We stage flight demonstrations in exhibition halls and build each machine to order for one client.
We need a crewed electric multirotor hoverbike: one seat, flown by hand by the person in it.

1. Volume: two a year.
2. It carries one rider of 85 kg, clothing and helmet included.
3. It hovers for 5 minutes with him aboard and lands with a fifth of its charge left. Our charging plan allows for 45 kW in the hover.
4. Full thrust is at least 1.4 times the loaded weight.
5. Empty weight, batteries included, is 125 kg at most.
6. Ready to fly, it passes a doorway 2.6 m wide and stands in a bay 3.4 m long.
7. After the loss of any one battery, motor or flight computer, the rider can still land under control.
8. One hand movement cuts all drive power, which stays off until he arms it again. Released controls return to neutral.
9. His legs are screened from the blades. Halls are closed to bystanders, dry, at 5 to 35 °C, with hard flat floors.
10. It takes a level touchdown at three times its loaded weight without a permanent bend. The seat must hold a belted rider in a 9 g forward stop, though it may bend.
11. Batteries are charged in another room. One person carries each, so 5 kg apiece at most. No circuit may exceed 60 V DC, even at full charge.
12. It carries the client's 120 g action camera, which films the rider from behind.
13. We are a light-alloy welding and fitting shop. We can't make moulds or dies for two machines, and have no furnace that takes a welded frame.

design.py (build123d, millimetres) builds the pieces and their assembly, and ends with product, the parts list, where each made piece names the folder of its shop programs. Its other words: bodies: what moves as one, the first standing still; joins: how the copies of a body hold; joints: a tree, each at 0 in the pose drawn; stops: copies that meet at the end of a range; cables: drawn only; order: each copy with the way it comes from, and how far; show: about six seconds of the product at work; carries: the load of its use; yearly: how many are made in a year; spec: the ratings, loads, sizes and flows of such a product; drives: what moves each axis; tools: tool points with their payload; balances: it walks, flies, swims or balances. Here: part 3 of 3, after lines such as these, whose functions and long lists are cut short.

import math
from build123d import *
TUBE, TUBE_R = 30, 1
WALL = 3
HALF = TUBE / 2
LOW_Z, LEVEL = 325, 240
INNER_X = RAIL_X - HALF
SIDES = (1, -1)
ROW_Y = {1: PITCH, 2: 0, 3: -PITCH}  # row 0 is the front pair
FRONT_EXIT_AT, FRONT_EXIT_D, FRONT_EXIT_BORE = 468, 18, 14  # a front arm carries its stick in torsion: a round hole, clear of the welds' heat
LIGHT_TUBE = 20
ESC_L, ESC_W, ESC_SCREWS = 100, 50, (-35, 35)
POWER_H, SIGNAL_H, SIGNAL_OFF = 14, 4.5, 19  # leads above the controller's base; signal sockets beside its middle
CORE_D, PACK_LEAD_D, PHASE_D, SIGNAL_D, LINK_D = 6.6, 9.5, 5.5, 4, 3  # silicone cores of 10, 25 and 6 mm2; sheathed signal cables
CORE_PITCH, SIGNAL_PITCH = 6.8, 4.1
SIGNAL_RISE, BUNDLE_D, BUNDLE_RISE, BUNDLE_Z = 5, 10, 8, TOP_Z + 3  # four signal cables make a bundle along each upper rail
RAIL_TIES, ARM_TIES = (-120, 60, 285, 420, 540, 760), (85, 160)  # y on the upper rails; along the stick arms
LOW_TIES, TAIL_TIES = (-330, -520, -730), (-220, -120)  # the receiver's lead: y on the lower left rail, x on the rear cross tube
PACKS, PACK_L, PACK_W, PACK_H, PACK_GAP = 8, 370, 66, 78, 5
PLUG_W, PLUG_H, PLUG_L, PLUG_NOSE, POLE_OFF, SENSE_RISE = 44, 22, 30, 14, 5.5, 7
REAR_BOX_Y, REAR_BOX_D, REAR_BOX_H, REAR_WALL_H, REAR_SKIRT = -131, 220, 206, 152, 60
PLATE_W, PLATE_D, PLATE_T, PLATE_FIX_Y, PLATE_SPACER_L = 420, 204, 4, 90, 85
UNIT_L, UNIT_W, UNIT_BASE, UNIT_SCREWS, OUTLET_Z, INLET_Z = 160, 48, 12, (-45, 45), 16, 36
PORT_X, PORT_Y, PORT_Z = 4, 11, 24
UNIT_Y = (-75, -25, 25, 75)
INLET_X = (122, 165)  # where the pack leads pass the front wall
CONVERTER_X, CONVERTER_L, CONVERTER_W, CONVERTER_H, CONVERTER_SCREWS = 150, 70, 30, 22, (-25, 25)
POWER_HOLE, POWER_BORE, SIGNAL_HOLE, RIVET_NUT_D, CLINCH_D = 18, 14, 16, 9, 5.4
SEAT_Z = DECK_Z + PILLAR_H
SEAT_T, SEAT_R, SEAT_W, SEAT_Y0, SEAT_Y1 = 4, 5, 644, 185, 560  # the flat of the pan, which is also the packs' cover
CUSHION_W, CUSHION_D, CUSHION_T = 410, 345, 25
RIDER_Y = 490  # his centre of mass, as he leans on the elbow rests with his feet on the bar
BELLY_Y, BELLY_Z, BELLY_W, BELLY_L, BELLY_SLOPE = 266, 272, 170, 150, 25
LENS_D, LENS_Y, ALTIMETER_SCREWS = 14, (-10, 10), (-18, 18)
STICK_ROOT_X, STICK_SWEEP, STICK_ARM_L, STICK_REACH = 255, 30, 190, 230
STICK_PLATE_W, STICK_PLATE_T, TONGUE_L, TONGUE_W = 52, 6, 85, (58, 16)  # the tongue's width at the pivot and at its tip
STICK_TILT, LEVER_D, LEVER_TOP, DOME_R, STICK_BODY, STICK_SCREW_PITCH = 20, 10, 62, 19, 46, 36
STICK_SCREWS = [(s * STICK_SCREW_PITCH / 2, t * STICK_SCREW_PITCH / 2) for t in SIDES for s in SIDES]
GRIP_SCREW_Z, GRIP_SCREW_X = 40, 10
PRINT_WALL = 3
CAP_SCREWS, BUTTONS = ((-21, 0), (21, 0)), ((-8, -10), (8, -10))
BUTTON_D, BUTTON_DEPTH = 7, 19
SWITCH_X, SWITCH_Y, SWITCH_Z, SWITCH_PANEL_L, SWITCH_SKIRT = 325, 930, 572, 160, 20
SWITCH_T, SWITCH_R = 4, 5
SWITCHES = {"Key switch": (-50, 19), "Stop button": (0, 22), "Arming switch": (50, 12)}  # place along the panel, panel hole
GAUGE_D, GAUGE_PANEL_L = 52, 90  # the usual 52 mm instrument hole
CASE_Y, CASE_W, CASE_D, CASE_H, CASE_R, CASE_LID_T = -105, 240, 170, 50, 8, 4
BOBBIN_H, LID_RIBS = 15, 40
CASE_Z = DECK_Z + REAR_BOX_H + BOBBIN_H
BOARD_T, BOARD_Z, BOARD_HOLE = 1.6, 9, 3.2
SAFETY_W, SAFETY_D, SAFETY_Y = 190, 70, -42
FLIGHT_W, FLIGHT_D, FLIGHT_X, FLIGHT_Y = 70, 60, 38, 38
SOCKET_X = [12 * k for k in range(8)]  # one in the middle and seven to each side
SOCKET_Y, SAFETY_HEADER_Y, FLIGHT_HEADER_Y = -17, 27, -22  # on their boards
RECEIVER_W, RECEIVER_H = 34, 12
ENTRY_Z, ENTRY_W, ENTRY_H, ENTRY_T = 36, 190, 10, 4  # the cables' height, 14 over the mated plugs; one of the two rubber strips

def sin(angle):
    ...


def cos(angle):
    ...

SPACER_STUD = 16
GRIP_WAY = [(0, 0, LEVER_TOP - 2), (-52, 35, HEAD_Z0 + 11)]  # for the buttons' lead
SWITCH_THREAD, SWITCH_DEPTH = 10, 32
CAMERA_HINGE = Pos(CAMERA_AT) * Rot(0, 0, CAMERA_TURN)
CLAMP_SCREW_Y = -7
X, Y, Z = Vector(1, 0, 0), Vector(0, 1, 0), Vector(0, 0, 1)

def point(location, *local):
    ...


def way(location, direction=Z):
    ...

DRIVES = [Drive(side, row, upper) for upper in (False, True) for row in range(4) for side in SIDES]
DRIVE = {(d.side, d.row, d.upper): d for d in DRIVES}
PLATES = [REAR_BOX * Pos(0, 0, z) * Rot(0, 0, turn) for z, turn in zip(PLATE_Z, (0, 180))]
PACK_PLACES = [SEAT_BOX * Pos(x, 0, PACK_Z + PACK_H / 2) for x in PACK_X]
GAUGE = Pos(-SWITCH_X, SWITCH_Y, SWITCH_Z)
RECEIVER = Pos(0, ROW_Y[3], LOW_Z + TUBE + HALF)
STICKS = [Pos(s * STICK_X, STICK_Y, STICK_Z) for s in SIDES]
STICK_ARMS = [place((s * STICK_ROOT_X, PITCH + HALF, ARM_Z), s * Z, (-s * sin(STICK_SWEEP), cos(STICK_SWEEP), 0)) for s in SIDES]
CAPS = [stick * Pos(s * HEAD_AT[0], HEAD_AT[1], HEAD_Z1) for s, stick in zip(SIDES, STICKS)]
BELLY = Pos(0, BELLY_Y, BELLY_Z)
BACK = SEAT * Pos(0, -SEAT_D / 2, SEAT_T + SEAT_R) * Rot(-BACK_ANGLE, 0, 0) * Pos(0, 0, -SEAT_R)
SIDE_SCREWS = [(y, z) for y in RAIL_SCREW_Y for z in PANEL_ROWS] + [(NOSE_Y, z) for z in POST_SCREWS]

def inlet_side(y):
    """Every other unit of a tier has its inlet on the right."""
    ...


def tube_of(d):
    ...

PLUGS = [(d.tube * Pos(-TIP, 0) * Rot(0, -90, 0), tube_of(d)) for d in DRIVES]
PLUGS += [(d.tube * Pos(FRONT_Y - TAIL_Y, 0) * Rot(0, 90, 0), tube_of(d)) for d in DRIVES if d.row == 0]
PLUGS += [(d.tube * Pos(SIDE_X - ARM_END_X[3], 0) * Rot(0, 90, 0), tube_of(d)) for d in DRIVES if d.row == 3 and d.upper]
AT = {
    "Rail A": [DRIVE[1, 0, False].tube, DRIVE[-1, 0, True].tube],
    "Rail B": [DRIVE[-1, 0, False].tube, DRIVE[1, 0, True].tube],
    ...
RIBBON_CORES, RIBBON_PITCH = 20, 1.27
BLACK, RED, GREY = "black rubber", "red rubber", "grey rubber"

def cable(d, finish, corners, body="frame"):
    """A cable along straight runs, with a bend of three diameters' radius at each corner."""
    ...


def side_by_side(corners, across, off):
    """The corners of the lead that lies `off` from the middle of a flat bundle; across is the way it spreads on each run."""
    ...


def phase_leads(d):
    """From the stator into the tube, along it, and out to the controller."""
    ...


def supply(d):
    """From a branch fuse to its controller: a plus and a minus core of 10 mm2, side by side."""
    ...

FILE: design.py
# For each pack, from the middle outward: its tier, and whether its leads go on to the unit further back.
PACK_WAYS = [(1, False), (0, False), (0, True), (1, True)]


def pack_leads(s, k):
    """From a pack's plug to its disconnect unit: two cores of 25 mm2, and the sense lead for cell voltages and thermistor."""
    tier, far = PACK_WAYS[k]
    start = point(PACK_PLACES[PACKS // 2 + k if s > 0 else PACKS // 2 - 1 - k], 0, -PACK_L / 2 - PLUG_L, 0)
    y = REAR_BOX_Y + [u for u in UNIT_Y if inlet_side(u) == s][not far]
    x, z = s * INLET_X[far], PLATES[tier].position.Z + INLET_Z
    corners = [start, start - Y * 22, Vector(x, 8 if tier else 40, z), Vector(x, y, z), Vector(s * UNIT_L / 2, y, z)]
    slant = (corners[2] - corners[1]).normalized()
    across = [X, Vector(-slant.Y, slant.X, 0), X, -s * Y]
    sense = [c + Z * SENSE_RISE + Y * (3 if tier and j in (1, 2) else 0) for j, c in enumerate(corners)]
    return [cable(PACK_LEAD_D, finish, side_by_side(corners, across, t * POLE_OFF)) for t, finish in zip(SIDES, (RED, BLACK))] + [cable(LINK_D, GREY, sense)]


def links(own, other):
    """One channel's chain from its converter through all eight units: the taps that feed it, its hold line and its CAN bus."""
    # Each link has all its cores in one sheath
    hop, high, edge, feed = PORT_Z + 12, INLET_Z + 18, PLATE_D / 2 + 3, CONVERTER_X - CONVERTER_L / 2 + 6
    rise = other.position.Z - own.position.Z
    loop = lambda a, b, z: [(PORT_X, a + PORT_Y, z + PORT_Z), (PORT_X, a + PORT_Y, z + hop), (PORT_X, b - PORT_Y, z + hop), (PORT_X, b - PORT_Y, z + PORT_Z)]
    pairs = list(zip(UNIT_Y, UNIT_Y[1:]))
    runs = [loop(a, b, 0) for a, b in pairs[::2]] + [loop(a, b, rise) for a, b in pairs]
    for t in SIDES:
        y, z = t * (UNIT_Y[2] - PORT_Y), high + 2 * t
        runs.append([(feed + 2 * t, 0, CONVERTER_H), (feed + 2 * t, 0, z), (PORT_X, 0, z), (PORT_X, y, z - 10), (PORT_X, y, PORT_Z)])
    y = UNIT_Y[-1] + PORT_Y
    runs.append([(PORT_X, b, c) for b, c in ((y, PORT_Z), (y, hop), (edge, hop), (edge, rise + hop), (y, rise + hop), (y, rise + PORT_Z))])
    return [cable(LINK_D, GREY, [point(own, c) for c in run]) for run in runs]


def signal_socket(side, row, upper, bus, toward):
    """Bus A uses a controller's outer corners and bus B its inner ones; toward is 1 for its front end, -1 for its rear."""
    return point(DRIVE[side, row, upper].controller, 0, 0, SIGNAL_H) + Y * (toward * ESC_L / 2) + Z * (SIGNAL_OFF if upper == (bus == "A") else -SIGNAL_OFF)


def from_case(side, k, corners):
    """A cable from socket k of the safety board, out between the entry strips and round behind the case, with slack for the bobbins."""
    x, z = side * SOCKET_X[k], CASE_Z + ENTRY_Z
    socket = CASE_Y + SAFETY_Y + SOCKET_Y
    turn = REAR_BOX_Y - REAR_BOX_D / 2 - 7 - 6 * (len(SOCKET_X) - 1 - k)
    rest = [(a, turn if b is None else b, c) for a, b, c in corners]
    return cable(SIGNAL_D, GREY, [(x, socket, CASE_Z + BOARD_Z + BOARD_T), (x, socket, z), (x, turn, z), (side * 130, turn, z), *rest])


def can_bus(side, bus, k):
    """Half a bus: from the case to the rear controllers, forward along the lower level and back along the upper; the last one terminates it."""
    at = lambda row, upper, toward: signal_socket(side, row, upper, bus, toward)
    first, reach = at(3, True, 1), 26 if bus == "A" else 16
    out = [from_case(side, k, [(side * 230, None, 560), (side * 320, None, first.Z), (first.X, None, first.Z), tuple(first)])]
    for row, t in ((3, -1), (0, 1)):
        a, b = at(row, True, t), at(row, False, t)
        out.append(cable(SIGNAL_D, GREY, [a, a + Y * (t * reach), b + Y * (t * reach), b]))
    return out + [cable(SIGNAL_D, GREY, [at(row, upper, 1), at(row - 1, upper, -1)]) for row, upper in ((3, False), (2, False), (1, False), (2, True), (1, True))]


def signal_wiring():
    """Each cable has all its cores, go and return, in one sheath, and its plugs are left out"""
    out, half = [], SIGNAL_PITCH / 2
    tags = [Vector(SWITCH_X, SWITCH_Y + y, SWITCH_Z + SWITCH_T - SWITCH_DEPTH) for y, _ in SWITCHES.values()]
    for s, arm, stick, cap, plate in zip(SIDES, STICK_ARMS, STICKS, CAPS, PLATES):
        # Each stick has a lead for each channel, tied along the rail and under the stick arm.
        x, high, low = s * (INNER_X - BUNDLE_RISE), BUNDLE_Z + half, BUNDLE_Z - half
        under = lambda along: point(arm, along, 0, 0) - Z * (LIGHT_TUBE / 2 + BUNDLE_RISE)
        run = [Vector(x, 0, high), Vector(x, 843, high), Vector(s * 262, 843, high), under(55), under(STICK_REACH - STICK_BODY / 2 / cos(STICK_SWEEP))]
        outboard = Vector(s * cos(STICK_SWEEP), sin(STICK_SWEEP), 0)
        for k, off in ((7, -half), (6, half)):
            rest = side_by_side(run, [s * X, Y, (Y * 3 + s * X).normalized(), outboard], off)
            out.append(from_case(s, k, [(s * 300, None, high), (x + s * off, None, high), *map(tuple, rest[1:])]))
        # Under them lie the two switch cables on the right, and the gauge's on the left.
        for k, off in ((5, -half), (4, half)) if s > 0 else ((5, 0),):
            end = tags[0] + Vector(off, -4, 0) if s > 0 else point(GAUGE, 8, -12, SWITCH_T - SWITCH_DEPTH)
            out.append(from_case(s, k, [(s * 280, None, low), (x + s * off, None, low), (x + s * off, 812 + off, low), (end.X, 845 + off, 524), (end.X, end.Y, 524), tuple(end)]))
        out += can_bus(s, "A", 3) + can_bus(s, "B", 2)
        inlet = point(plate, CONVERTER_X + CONVERTER_L / 2, 0, OUTLET_Z)
        out.append(from_case(s, 1, [(s * 190, None, 540), (s * 245, -300, 540), (s * 245, REAR_BOX_Y, 540), (s * 245, REAR_BOX_Y, inlet.Z), tuple(inlet)]))
        body = f"{'right' if s > 0 else 'left'} stick"
        low, high = (Vector(s * x, y, z) for x, y, z in GRIP_WAY)
        for x, y in BUTTONS:
            tag = point(cap, x, y, PRINT_WALL - BUTTON_DEPTH)
            aside = Vector(math.copysign(0.5, x), math.copysign(0.8, s * x), 0)
            out.append(cable(1.5, GREY, [point(stick, low + (high - low) * 0.04 + aside), point(stick, high + aside), tag - Z * 7, tag], body))
        top = CASE_Z + BOARD_Z + BOARD_T
        ends = [CASE_Y + SAFETY_Y + SAFETY_HEADER_Y, CASE_Y + FLIGHT_Y + FLIGHT_HEADER_Y]
        loop = [(ends[0], top), (ends[0], top + 16), (ends[1], top + 16), (ends[1], top)]
        out += [cable(1, GREY, [(s * FLIGHT_X + RIBBON_PITCH * (k - (RIBBON_CORES - 1) / 2), y, z) for y, z in loop]) for k in range(RIBBON_CORES)]
    out += [cable(LINK_D, GREY, [a + Vector(x, 2.5, 0), a + Vector(x, 2.5, -12), b + Vector(x, -2.5, -12), b + Vector(x, -2.5, 0)]) for a, b in zip(tags, tags[1:]) for x in (-half, half)]
    eye = point(BELLY, -24, 0, 14)
    out.append(from_case(-1, 4, [(-226, None, 500), (-226, None, 405), (-226, 35, 405), (-226, 35, 325), (-110, 100, 325), (-70, 165, 302), (-70, 240, 302), (-50, eye.Y, eye.Z), tuple(eye)]))
    x, y, aerial = SIGNAL_RISE - INNER_X, ROW_Y[3] + HALF + SIGNAL_RISE, point(RECEIVER, -RECEIVER_W / 2, 0, RECEIVER_H / 2)
    down = [(-150, None, 560), (-215, None, LOW_Z), (x, None, LOW_Z), (x, y, LOW_Z), (-290, y, LOW_Z), (-255, y, LOW_Z + TUBE), (-90, y, LOW_Z + TUBE), (-65, y, aerial.Z), (-42, aerial.Y, aerial.Z)]
    return out + [from_case(-1, 0, [*down, tuple(aerial)])]


# ================================================================ product


def names(piece, start=0, count=None):
    return [f"{piece}-{k + 1}" for k in range(len(AT[piece]))][start:None if count is None else start + count]


def of(d, piece):
    """The copies of a piece that belong to one drive."""
    each = len(AT[piece]) // len(DRIVES)
    return names(piece, DRIVES.index(d) * each, each)


def propeller_of(d):
    return f"Propeller {'CCW' if d.sense > 0 else 'CW'}-{[e for e in DRIVES if e.sense == d.sense].index(d) + 1}"


def put(some, direction=None, travel=40):
    some = [some] if isinstance(some, str) else some
    return {"put": some} if direction is None else {"put": some, "from": [round(v, 5) for v in direction], "travel": travel}


def put_axially(piece, start=0, count=None, travel=25, sign=1):
    """Steps that bring these copies in along their own z: one step for each direction."""
    steps = {}
    for name, at in zip(names(piece, start, count), AT[piece][start:]):
        steps.setdefault(tuple(round(sign * v, 5) + 0 for v in way(at)), []).append(name)
    return [put(some, direction, travel) for direction, some in steps.items()]


def made(name, material, finish):
    return {name: {"folder": name.lower().replace(" ", "_"), "material": material, "finish": finish}}


def bought(name, what, finish=None, material=None, grams=None, threads=None, **more):
    facts = dict(bought=what, finish=finish, material=material, grams=grams, threads=threads, **more)
    return {name: {key: value for key, value in facts.items() if value is not None}}


def thread(d, pitch, start, end, male=False):
    return {"male": male, "d": d, "pitch": pitch, "from": list(start), "to": list(end)}


def tapped(places, depth):
    return [thread(4, 0.7, (x, 0, 0), (x, 0, depth)) for x in places]


ALLOY, SHEET_ALLOY = "aluminium 6061-T6", "aluminium 5052-H32"
SMOKED = "#3f4b4d plastic"
STICK_UNIT = "two-axis hand-grip joystick, self-centring with 0.5 N m breakout, two separate Hall-effect channels, 5 V, with a button socket in its lever"
CAMERA_MOUNT = "action camera clamp mount"


def pieces():
    out = {}
    for material, finish, some in [
        (ALLOY, "aluminium", "Rail A, Rail B, Cross tube, Front arm, Rear arm, Front post, Post, Rear post, Front bar, Arm strut, Bearer, Seat pillar, Motor plate, Skid, Skid strut, Foot bar, Stick arm, Stick plate, Motor base, Motor bell"),
        (ALLOY, "dark grey paint", "Side stay, Front stay, Corner stay"),
        (ALLOY, "black anodised aluminium", "Propeller plate"),
        (SHEET_ALLOY, "aluminium", "Belly tray"),
        (SHEET_ALLOY, "black paint", "Controller plate, Front panel, Switch panel, Gauge panel, Seat tray, Rear tray, Rear lid, Seat pan"),
        ("stainless steel 303", "stainless steel", "Motor shaft, Bearing spacer"),
        ("PC", SMOKED, "Side panel, Nose panel, Gusset"),
        ("PA12", "black plastic", "Loom clip, Right grip, Left grip, Grip cap, Right elbow rest, Left elbow rest"),
        ("PA12", "white plastic", "Electronics case, Case lid"),
        ("foam", "black foam", "Seat pad, Seat cradle, Seat buffer, Seat cushion, Back cushion"),
        ("rubber EPDM", "black rubber", "Entry strip"),
        ("phenolic laminate", "brown plastic", "Switch plate"),
        ("FR4", "green plastic", "Safety board, Flight board"),
    ]:
        for name in some.split(", "):
            out |= made(name, material, finish)
    for what, some in [
        ("TAPPING 4.2x9.5", "Panel screw"), ("TAPPING 4.2x13", "Rest screw"), ("TAPPING 2.9x9.5", "Cap screw"), ("TAPPING 2.9x8", "Board screw, Clip screw"), ("TAPPING 2.9x13", "Case lid screw"),
        ("ISO7380 M4x8", "Controller screw, Lid screw, Case screw, Altimeter screw"), ("ISO7380 M3x12", "Stick screw"), ("ISO7380 M6x16", "Box screw"), ("ISO7380 M8x20", "Seat screw, Belt screw"),
        ("ISO4762 M4x20", "Propeller screw"), ("ISO4762 M4x16", "Grip screw"), ("ISO4762 M5x14", "Motor screw"), ("ISO10642 M4x12", "Unit screw"),
        ("ISO10511 M10x1", "Shaft nut"), ("ISO7040 M8", "Belt nut"), ("ISO7089 M6", "Box washer"), ("CLINCH M4", "Clinch nut"), ("BEARING 6001", "Bearing outer ring, Bearing inner ring"),
    ]:
        for name in some.split(", "):
            out |= bought(name, what)
    for name, what, finish in [("Key switch", "key switch, two poles, 24 V 4 A, 19 mm", "chrome"), ("Stop button", "emergency stop button, latching, shrouded, two break contacts, 24 V 6 A, 22 mm", "red plastic"),
                               ("Arming switch", "guarded toggle switch, momentary, two poles, 24 V 10 A, 12 mm", "black plastic")]:
        d = SWITCHES[name][1]
        out |= bought(name, what, finish, "brass", 2 * d, [thread(d, 1, (0, 0, 0), (0, 0, -SWITCH_THREAD), True)])
        out |= bought(f"{name} nut", f"panel nut M{d} x 1", "nickel", "brass", None, [thread(d, 1, (0, 0, 0), (0, 0, 3))])
    fork = [point(CAMERA_HINGE, x, 0, 0) for x in (-3, -8)]
    for entry in [
        bought("Stator", "frameless outrunner motor 7020, wound stator, 36 slots, 160 rpm/V, 52 V, 84 A, 134 A peak, leads with bullet plugs", "copper", "electrical steel M270-35A", 400),
        bought("Magnet ring", "frameless outrunner motor 7020, rotor can with 42 magnets", "black paint", "steel", 165),
        bought("Propeller CCW", "carbon propeller 27 x 8.8, anticlockwise", "#55585c plastic", "carbon fibre", 115),
        bought("Propeller CW", "carbon propeller 27 x 8.8, clockwise", "#55585c plastic", "carbon fibre", 115),
        bought("Speed controller", "potted sensorless brushless speed controller, 60 V, 100 A, 150 A peak, two isolated CAN ports, plug-in leads", "black anodised aluminium", "aluminium", 260, tapped(ESC_SCREWS, 8)),
        bought("Battery pack", "lithium-polymer battery pack 14S, 51.8 V, 14 Ah, 25 C, with protection board and thermistor, touch-proof socket and lifting strap", "#20242c plastic", "lithium cells", 4100),
        bought("Pack plug", "keyed battery plug 60 V 200 A, 270 A for 30 s, two power and four signal poles", "yellow plastic", "PA6-GF30", 55),
        bought("Disconnect unit", "battery disconnect unit 60 V 200 A, 270 A for 30 s: contactor with its own coil supply, timed precharge, two 150 A branch fuses, fused tap with a 100 V 3 A blocking diode, two isolated hold inputs, pack monitor with two CAN ports",
               "dark grey plastic", "PA6-GF30", 620, tapped(UNIT_SCREWS, 10)),
        bought("Converter", "potted isolated DC-DC converter 60 V to 12 V 3 A, fused, with signal lines passed through", "aluminium", "aluminium", 110, tapped(CONVERTER_SCREWS, 10)),
        bought("Battery gauge", "CAN battery gauge 52 mm, 12 V 0.1 A, with screen, red flasher and 105 dB sounder", "black plastic", "ABS", 90, [thread(GAUGE_D, 1, (0, 0, 0), (0, 0, -SWITCH_THREAD), True)]),
        bought("Gauge nut", f"knurled ring nut M{GAUGE_D} x 1", "black plastic", "PA6", None, [thread(GAUGE_D, 1, (0, 0, 0), (0, 0, 5))]),
        bought("Circlip", "internal circlip DIN 472 28 x 1.2", "blackened steel", "spring steel", flexible=True),
        bought("Wave washer", "wave spring washer for a 6001 bearing, 27 x 22, 3 high free, 60 N at 1.5", "blackened steel", "spring steel", 1),
        bought("Plate spacer", f"hexagon spacer M6 x {PLATE_SPACER_L}, male and female", "aluminium", "aluminium", None, [thread(6, 1, (0, 0, 0), (0, 0, -SPACER_STUD), True), thread(6, 1, (0, 0, PLATE_SPACER_L), (0, 0, PLATE_SPACER_L - 15))]),
        bought("Rivet nut", "blind rivet nut M6, flush head", "zinc steel", "steel", None, [thread(6, 1, (0, 0, 0), (0, 0, -14))]),
        bought("Tube plug", "ribbed plug for 30 x 30 x 3 tube", "black plastic", "LDPE"),
        bought("Arm plug", "ribbed plug for 20 x 20 x 3 tube", "black plastic", "LDPE"),
        bought("Signal tie", "self-adhesive cable tie mount 19 x 19, with its tie", "black plastic", "PA6"),
        bought("Bundle tie", "self-adhesive cable tie mount 19 x 19, with its tie round a bundle", "black plastic", "PA6"),
        bought("Slot grommet", "oval grommet 36 x 22", BLACK, "rubber EPDM"),
        bought("Arm grommet", f"grommet {FRONT_EXIT_D} x {FRONT_EXIT_BORE} for a {WALL} mm wall", BLACK, "rubber EPDM"),
        bought("Power grommet", f"grommet {POWER_HOLE} x {POWER_BORE}", BLACK, "rubber EPDM"),
        bought("Lead grommet", "oval grommet 36 x 22 for 2 mm sheet", BLACK, "rubber EPDM"),
        bought("Signal grommet", f"split grommet {SIGNAL_HOLE} x {SIGNAL_D}", BLACK, "rubber EPDM"),
        bought("Thumb button", "momentary push button 24 V 0.5 A, 7 mm", "black plastic", "brass", 3, [thread(BUTTON_D, 0.75, (0, 0, 3), (0, 0, -PRINT_WALL), True)]),
        bought("Button nut", "panel nut M7 x 0.75", "nickel", "brass", None, [thread(BUTTON_D, 0.75, (0, 0, 0), (0, 0, 2))]),
        bought("Lap belt", "two-point lap belt with buckle and anchor plates", "black fabric", "webbing", 450),
        bought("Stick housing", STICK_UNIT, "black plastic", "PA6-GF30", 110, [thread(3, 0.5, (x, y, -STICK_PLATE_T), (x, y, -STICK_PLATE_T - 8)) for x, y in STICK_SCREWS]),
        bought("Stick gimbal", STICK_UNIT, "zinc", "zinc", 20),
        bought("Stick lever", STICK_UNIT, "stainless steel", "stainless steel", 55, [thread(4, 0.7, (LEVER_D / 2, 0, GRIP_SCREW_Z), (-LEVER_D / 2, 0, GRIP_SCREW_Z))]),
        bought("Bobbin", "waisted silicone anti-vibration mount 15 x 15, 3 N/mm, M4 stud and M4 insert", BLACK, "silicone", 6, [thread(4, 0.7, (0, 0, 0), (0, 0, -6), True), thread(4, 0.7, (0, 0, BOBBIN_H), (0, 0, BOBBIN_H - 6))]),
        bought("Receiver", "satellite receiver with compass, 5 V 0.1 A", "black plastic", "ABS", 22),
        bought("Altimeter", "laser altimeter module 5 V 0.15 A", "dark grey plastic", "ABS", 55, tapped(ALTIMETER_SCREWS, 8)),
        bought("Camera clamp", CAMERA_MOUNT, "black plastic", "aluminium", 150, [thread(6, 1, (0, CLAMP_SCREW_Y, 29), (0, CLAMP_SCREW_Y, 18)), thread(5, 0.8, *fork)]),
        bought("Clamp screw", "thumb screw M6 x 20, long handle", "black plastic", "steel", 18, [thread(6, 1, (0, 0, 0), (0, 0, -20), True)]),
        bought("Camera", "action camera with its own cell", "black plastic", "PC", 120),
        bought("Camera screw", "thumb screw M5 x 17", "black plastic", "steel", 7, [thread(5, 0.8, (0, 0, 0), (0, 0, -17), True)]),
    ]:
        out |= entry
    return out


def rail_of(side, upper):
    return tube_of(DRIVE[side, 0, upper])


def welds():
    """All are TIG fillets, tacked in a jig."""
    pairs = [(tube_of(d), of(d, "Motor plate")[0]) for d in DRIVES]
    pairs += [(tube_of(d), rail_of(d.side, d.upper)) for d in DRIVES if d.row]
    for k, s in enumerate(SIDES):
        low, top, n = rail_of(s, False), rail_of(s, True), k + 1
        tube = lambda row, upper: tube_of(DRIVE[s, row, upper])
        pairs += [(bearer, low) for bearer in names("Bearer")]
        pairs += [(f"Front post-{n}", other) for other in (low, top, "Front bar-1", "Front panel-1")]
        for row, post in ((1, f"Post-{n}"), (2, f"Post-{n + 2}"), (3, f"Rear post-{n}")):
            pairs += [(post, f"Cross tube-{row}"), (post, top)]
        pairs += [(f"Arm strut-{n}", "Cross tube-3"), (f"Arm strut-{n}", f"Rear arm-{n}")]
        pairs += [(f"Arm strut-{n + 2}", "Cross tube-1"), (f"Arm strut-{n + 2}", f"Front arm-{n}")]
        pairs += [(f"Seat pillar-{n + 2 * j}", f"Bearer-{j + 1}") for j in (0, 1)]
        pairs += [(plate, other) for plate in names("Controller plate")[k::2] for other in (low, top)]
        for upper in (False, True):
            pairs += [(f"Side stay-{4 * upper + 2 * j + n}", tube(row + j, upper)) for j in (0, 1) for row in (1, 2)]
            pairs += [(f"Corner stay-{2 * upper + n}", tube(row, upper)) for row in (0, 1)] + [(f"Front stay-{upper + 1}", tube(0, upper))]
        pairs += [(strut, other) for strut in names("Skid strut")[k::2] for other in (low, f"Skid-{n}")]
        pairs += [(f"Skid-{n}", low), (f"Skid-{n}", "Foot bar-1"), (f"Stick arm-{n}", f"Front arm-{n}"), (f"Stick arm-{n}", f"Stick plate-{n}"), ("Belly tray-1", f"Bearer-{2 * n - 1}")]
    return [[a, b, "weld"] for a, b in pairs + [("Front panel-1", "Front bar-1"), ("Switch panel-1", rail_of(1, True)), ("Gauge panel-1", rail_of(-1, True))]]

def joins():
    # The inner bearing rings are a push fit on the shaft; the lock nut clamps them and the spacer against the bell.
    # Stators and magnet rings are bonded with a high-temperature anaerobic retaining compound, rated for 180 C, on activated faces.
    # The magnet ring's is a bonded shrink fit: the bell is warmed to 120 C and goes on to its shoulder without force.
    out = welds()
    out += [[plug, tube, "press"] for plug, (_, tube) in zip(names("Tube plug"), PLUGS)]
    out += [[f"Arm plug-{n}", f"Stick arm-{n}", "press"] for n in (1, 2)]
    ties = [rail_of(-1, False)] * len(LOW_TIES) + ["Cross tube-3"] * len(TAIL_TIES) + [rail_of(s, True) for s in SIDES for _ in RAIL_TIES] + [arm for arm in names("Stick arm") for _ in ARM_TIES]
    out += [[name, tube, "glue"] for name, tube in zip(names("Signal tie") + names("Bundle tie"), ties)]
    out += [[name, f"Bearer-{k // 2 + 1}", "crimp"] for k, name in enumerate(names("Rivet nut"))]
    out += [[name, ("Rear tray-1", "Rear lid-1")[k // 4], "press"] for k, name in enumerate(names("Clinch nut"))]
    out += [[plug, pack, "press"] for plug, pack in zip(names("Pack plug"), names("Battery pack"))]
    for d in DRIVES:
        (base,), (shaft,), (bell,) = of(d, "Motor base"), of(d, "Motor shaft"), of(d, "Motor bell")
        out += [[of(d, "Bearing outer ring")[0], base, "press"], [of(d, "Circlip")[0], base, "snap"]]
        out += [[of(d, "Stator")[0], base, "glue"], [of(d, "Magnet ring")[0], bell, "press"], [shaft, bell, "press"]]
    glued = [pair for n in (1, 2) for pair in ((f"Seat pad-{n}", "Seat tray-1"), (f"Seat cradle-{n}", f"Seat pad-{n}"), (f"Seat buffer-{n}", "Seat pan-1"))]
    glued += [("Seat cushion-1", "Seat pan-1"), ("Back cushion-1", "Seat pan-1"), ("Receiver-1", "Cross tube-3")]
    return out + [[a, b, "glue"] for a, b in glued]


def frame_steps():
    skids = [put("Skid-1"), put("Foot bar-1", Z), put("Skid-2", -Z), put(names("Skid strut"), Z)]
    steps = [put(rail_of(1, False)), put(names("Bearer"), -X), put(rail_of(-1, False), -X), put(names("Seat pillar"), Z), put("Belly tray-1", -Z), put(names("Cross tube", 0, 3), Z)]
    steps += [put(names("Front post") + names("Post") + names("Rear post") + names("Arm strut"), Z), put("Front bar-1", Y), put("Front panel-1", Y), put([rail_of(s, True) for s in SIDES], Z)]
    steps += [put(names("Front arm") + names("Cross tube", 3) + names("Rear arm"), Z), *put_axially("Motor plate"), *put_axially("Controller plate"), put(["Switch panel-1", "Gauge panel-1"], Z, 60)]
    steps += [put(names("Side stay")[k::2], s * X) for k, s in enumerate(SIDES)] + [put(names("Front stay"), Y), put(names("Corner stay", 0, 2), -Z, 60), put(names("Corner stay", 2), Z, 60)]
    steps += [put(names("Stick arm"), Y), put(names("Stick plate"), Z), {"group": "skids", "steps": skids}, put("@skids", -Z)]
    return steps + [*put_axially("Rivet nut"), *put_axially("Slot grommet", travel=10), *put_axially("Arm grommet", travel=10), *[step for piece in ("Tube plug", "Arm plug", "Signal tie", "Bundle tie") for step in put_axially(piece, travel=15)]]


def motor_steps(d):
    """The motor is built on the bench with its propeller and balanced there with putty in the bell, then slid in between the levels and screwed to its plate."""
    bearing = lambda k: [of(d, "Bearing outer ring")[k], of(d, "Bearing inner ring")[k]]
    bell = {"group": f"{d.name} bell", "steps": [put(of(d, "Motor bell")), put(of(d, "Motor shaft"), d.up, 60), put(of(d, "Magnet ring"), -d.up, 60)]}
    motor = [put(of(d, "Motor base")), put(bearing(0), -d.up, 25), put(of(d, "Circlip"), -d.up, 20), put(of(d, "Bearing spacer"), d.up), put(of(d, "Wave washer"), d.up, 20), put(bearing(1), d.up, 20),
             put(of(d, "Stator"), d.up), bell, put(f"@{d.name} bell", d.up, 50), put(of(d, "Shaft nut"), -d.up, 15),
             put(propeller_of(d), d.up, 20), put(of(d, "Propeller plate"), d.up, 10), put(of(d, "Propeller screw"), d.up, 25)]
    path = [[round(v, 3) for v in move] for move in (d.up * 6, way(d.tube, -X) * 450)]
    return [{"group": f"{d.name} motor", "steps": motor}, {"put": [f"@{d.name} motor"], "path": path}, put(of(d, "Motor screw"), -d.up, 20)]


def box_screws(start):
    return [put(names(piece, start, 4), Z, 25) for piece in ("Box washer", "Box screw")]


def switchgear(k):
    steps = [put(names("Switch plate", k, 1)), put(names("Disconnect unit", 4 * k, 4) + names("Converter", k, 1), Z), put(names("Unit screw", 10 * k, 10), -Z, 20)]
    return [{"group": f"switchgear {k + 1}", "steps": steps}, put(f"@switchgear {k + 1}", Z, 300)]


def box_steps():
    """The switchgear is wired dead; the packs are plugged in last."""
    steps = [{"group": "rear tray", "steps": [put("Rear tray-1"), *put_axially("Clinch nut", 0, 4)]}, put("@rear tray", Z, 300)]
    steps += [*switchgear(0), put(names("Plate spacer"), Z, 220), *switchgear(1), *box_screws(4)]
    steps += [step for piece in ("Power grommet", "Lead grommet", "Signal grommet") for step in put_axially(piece, travel=10)]
    steps += [{"group": "rear lid", "steps": [put("Rear lid-1"), *put_axially("Clinch nut", 4)]}, put("@rear lid", Z, 120), *put_axially("Lid screw", travel=12)]
    return steps + [put("Seat tray-1", Z, 300), *box_screws(0), put(names("Seat pad"), Z, 100), put(names("Seat cradle"), Z, 100), put(names("Battery pack"), Z, 300)]


def cockpit_steps():
    seat = [put("Seat pan-1"), put(names("Seat buffer"), -Z), put("Seat cushion-1", Z), put("Back cushion-1", way(BACK)), put("Lap belt-1", Z, 80), *put_axially("Belt screw"), *put_axially("Belt nut")]
    steps = [{"group": "seat", "steps": seat}, put("@seat", Z, 220), put(names("Seat screw"), Z, 25)]
    steps += [put(names("Bobbin"), Z, 15), put("Electronics case-1", Z), put(names("Case screw"), Z, 15), put(names("Safety board") + names("Flight board"), Z, 50), put(names("Board screw"), Z, 15)]
    steps += [put("Entry strip-1", Z), put("Entry strip-2", Z), put("Case lid-1", Z), put(names("Case lid screw"), Z, 20), put("Receiver-1", Z)]
    for n, grip in ((1, "Right grip-1"), (2, "Left grip-1")):
        steps += [put([f"Stick {part}-{n}" for part in ("housing", "gimbal", "lever")], -Z, 90), put(names("Stick screw", 4 * n - 4, 4), Z, 15), put(grip, Z, 50)]
        steps += [{"group": f"cap {n}", "steps": [put(f"Grip cap-{n}"), put(names("Thumb button", 2 * n - 2, 2), -Z, 15), put(names("Button nut", 2 * n - 2, 2), Z, 15)]}, put(f"@cap {n}", Z, 25)]
    steps += [*put_axially("Grip screw"), put(names("Cap screw"), Z, 15), put(["Right elbow rest-1", "Left elbow rest-1"], Z, 50), put(names("Rest screw"), Z, 35)]
    return steps + [put("Camera clamp-1", -Y, 50), put("Clamp screw-1", Z, 25), put("Camera-1", Z, 25), *put_axially("Camera screw")]


def order():
    steps = frame_steps()
    steps += [put([f"{name}-1" for name in SWITCHES], Z), put([f"{name} nut-1" for name in SWITCHES], -Z), put("Battery gauge-1", Z), put("Gauge nut-1", -Z)]
    steps += [{"put": ["Altimeter-1"], "path": [[0, 0, 8], [BELLY_W, 0, 0]]}, put(names("Altimeter screw"), -Z, 15)]
    steps += [put(of(d, "Speed controller"), -d.side * X) for d in DRIVES]
    steps += [*put_axially("Controller screw", travel=15), *put_axially("Loom clip", travel=100), *put_axially("Clip screw", travel=15)]
    outside = len(SIDES) * len(SIDE_SCREWS)
    steps += [{"put": [name], "path": [[0, 20, 0], [-s * 60, 0, 0], [0, 0, 300]]} for s, name in zip(SIDES, names("Gusset"))] + put_axially("Panel screw", outside, travel=15)
    steps += [*put_axially("Side panel"), *put_axially("Nose panel"), *put_axially("Panel screw", 0, outside, 15)]
    return steps + box_steps() + cockpit_steps() + [step for d in DRIVES for step in motor_steps(d)] + [{"put": names("Pack plug"), "path": [[0, -75, 0], [0, 0, 400]]}]


HANDS = ("right", "left")
ROTOR_PIECES = ("Motor shaft", "Motor bell", "Magnet ring", "Bearing inner ring", "Bearing spacer", "Shaft nut", "Propeller plate", "Propeller screw")
RATED_NM, PEAK_NM, TOP_RPM = 5, 8, 6800
RIDER_KG = 85


def bodies():
    out = {"frame": [rail_of(1, False)]}
    out |= {d.name: [propeller_of(d)] + [name for piece in ROTOR_PIECES for name in of(d, piece)] for d in DRIVES}
    for k, hand in enumerate(HANDS):
        out[f"{hand} gimbal"] = names("Stick gimbal", k, 1)
        out[f"{hand} stick"] = [f"Stick lever-{k + 1}", f"{hand.title()} grip-1", f"Grip screw-{k + 1}", f"Grip cap-{k + 1}", *[name for piece in ("Cap screw", "Thumb button", "Button nut") for name in names(piece, 2 * k, 2)]]
    return out


def stick_joints():
    out = []
    for n, hand, stick in zip((1, 2), HANDS, STICKS):
        common = {"type": "hinge", "at": list(stick.position), "range": [-STICK_TILT, STICK_TILT]}
        out.append({"name": f"{hand} stick pitch", "on": "frame", "moves": f"{hand} gimbal", "axis": [1, 0, 0], "holds_by": [f"Stick housing-{n}", f"Stick gimbal-{n}"], **common})
        out.append({"name": f"{hand} stick roll", "on": f"{hand} gimbal", "moves": f"{hand} stick", "axis": [0, 1, 0], "holds_by": [f"Stick gimbal-{n}", f"Stick lever-{n}"], **common})
    return out


def flight(turns, faster, sticks, seconds):
    for d in DRIVES:
        flown[d.name] += 360 * d.sense * turns * (1.25 if faster(d) else 1)
    levers = dict(zip([joint["name"] for joint in stick_joints()], sticks))
    return {"move": {**flown, **levers}, "seconds": seconds, "steady": True}


flown = {d.name: 0 for d in DRIVES}

product = {
    "name": "Crewed multirotor hoverbike",
    "yearly": 2,
    "pieces": pieces(),
    "bodies": bodies(),
    "joins": joins(),
    "joints": [{"name": d.name, "type": "hinge", "on": "frame", "moves": d.name, "at": list(d.mount.position), "axis": [0, 0, 1]} for d in DRIVES] + stick_joints(),
    "stops": [{"joint": f"{hand} stick {axis}", "at": s * STICK_TILT, "between": [f"Stick lever-{n}", f"Stick housing-{n}"]} for n, hand in enumerate(HANDS, 1) for axis in ("pitch", "roll") for s in SIDES],
    "drives": [{"joint": d.name, "by": of(d, "Stator") + of(d, "Magnet ring"), "rated": RATED_NM, "peak": PEAK_NM, "speed": 6 * TOP_RPM, "brake": False} for d in DRIVES],
    "tools": [{"on": "Seat pan-1", "at": [0, RIDER_Y, SEAT_Z + SEAT_T + CUSHION_T], "payload_kg": RIDER_KG}],
    "carries": [{"on": ["Seat pan-1"], "newtons": 10 * RIDER_KG}],
    "balances": True,
    # Rails:
    #   51.8 V x 8, one from each pack: 110 A in hover, 245 A at full thrust, by a keyed plug and 25 mm2 leads to its disconnect unit (contactor, precharge).
    #     Each unit feeds two opposite stations of one level, each by its own 150 A fuse and two 10 mm2 cores. The packs are unplugged and lifted out to charge.
    #     A pack's protection board reports cell voltages and heat by the sense lead, and cuts off only on a short.
    #   12 V x 2 (channels A and B, which share only their minus), 3 A each, from the converter of each tier: 0.35 A each. The contactors' coils run on their own packs.
    #     The four taps of a tier meet at its converter, each behind its fuse and blocking diode: no pack feeds another, and a pulled plug is dead.
    #   5 V x 4 on the safety board: in each channel one regulator for its flight board, and one for its sensors with a fuse for each lead. 3.3 V on each flight board.
    # Motors: each has a 100 A controller (150 A peak) beside its post and three 6 mm2 silicone leads inside its tube, with bullet plugs. No brakes; no encoders (back voltage).
    # Controllers: CAN buses A and B, 500 kbit/s, both pass through all sixteen, and either commands them all; speed, current and heat come back on both.
    # Gauge: on bus B, with its own fuse. It shows the charge of the weakest pack and the heat of the hottest, and flashes and sounds at 30 %, 60 C, or a lost motor, bus or channel.
    # Sticks and thumb buttons: a lead of five cores for each channel to the safety board, then by that channel's ribbon to its flight board.
    # Altimeter (channel A) and receiver (channel B): serial lines to the safety board. The camera runs on its own cell.
    # Stop circuit, once in each channel, on its own poles and cable: key switch, stop button, momentary arming switch, and a relay that holds itself and bridges the key.
    #   Each channel's hold line reaches all eight units by its links, and either keeps them closed; a unit precharges for 2 s before it closes.
    #   The stop button opens both channels and drops all eight contactors, and they stay open until the arming switch is lifted again.
    "cables": [lead for d in DRIVES for lead in phase_leads(d) + supply(d)] + [lead for s in SIDES for k in range(PACKS // 2) for lead in pack_leads(s, k)]
    + links(*PLATES) + links(*PLATES[::-1]) + signal_wiring(),
    "order": order(),
    "show": [
        flight(1, lambda d: False, (0, 0, 0, 0), 1),
        flight(3, lambda d: True, (0, 0, -STICK_TILT, 0), 1),
        flight(3, lambda d: d.row > 1, (-STICK_TILT, 0, 0, 0), 1),
        flight(3, lambda d: d.side < 0, (0, STICK_TILT, 0, 0), 1),
        flight(3, lambda d: d.sense > 0, (0, 0, 0, -STICK_TILT), 1),
        flight(3, lambda d: False, (0, 0, 0, 0), 1),
    ],
    "spec": {"grams": 112000, "volts": 51.8, "watts": 45000},
}
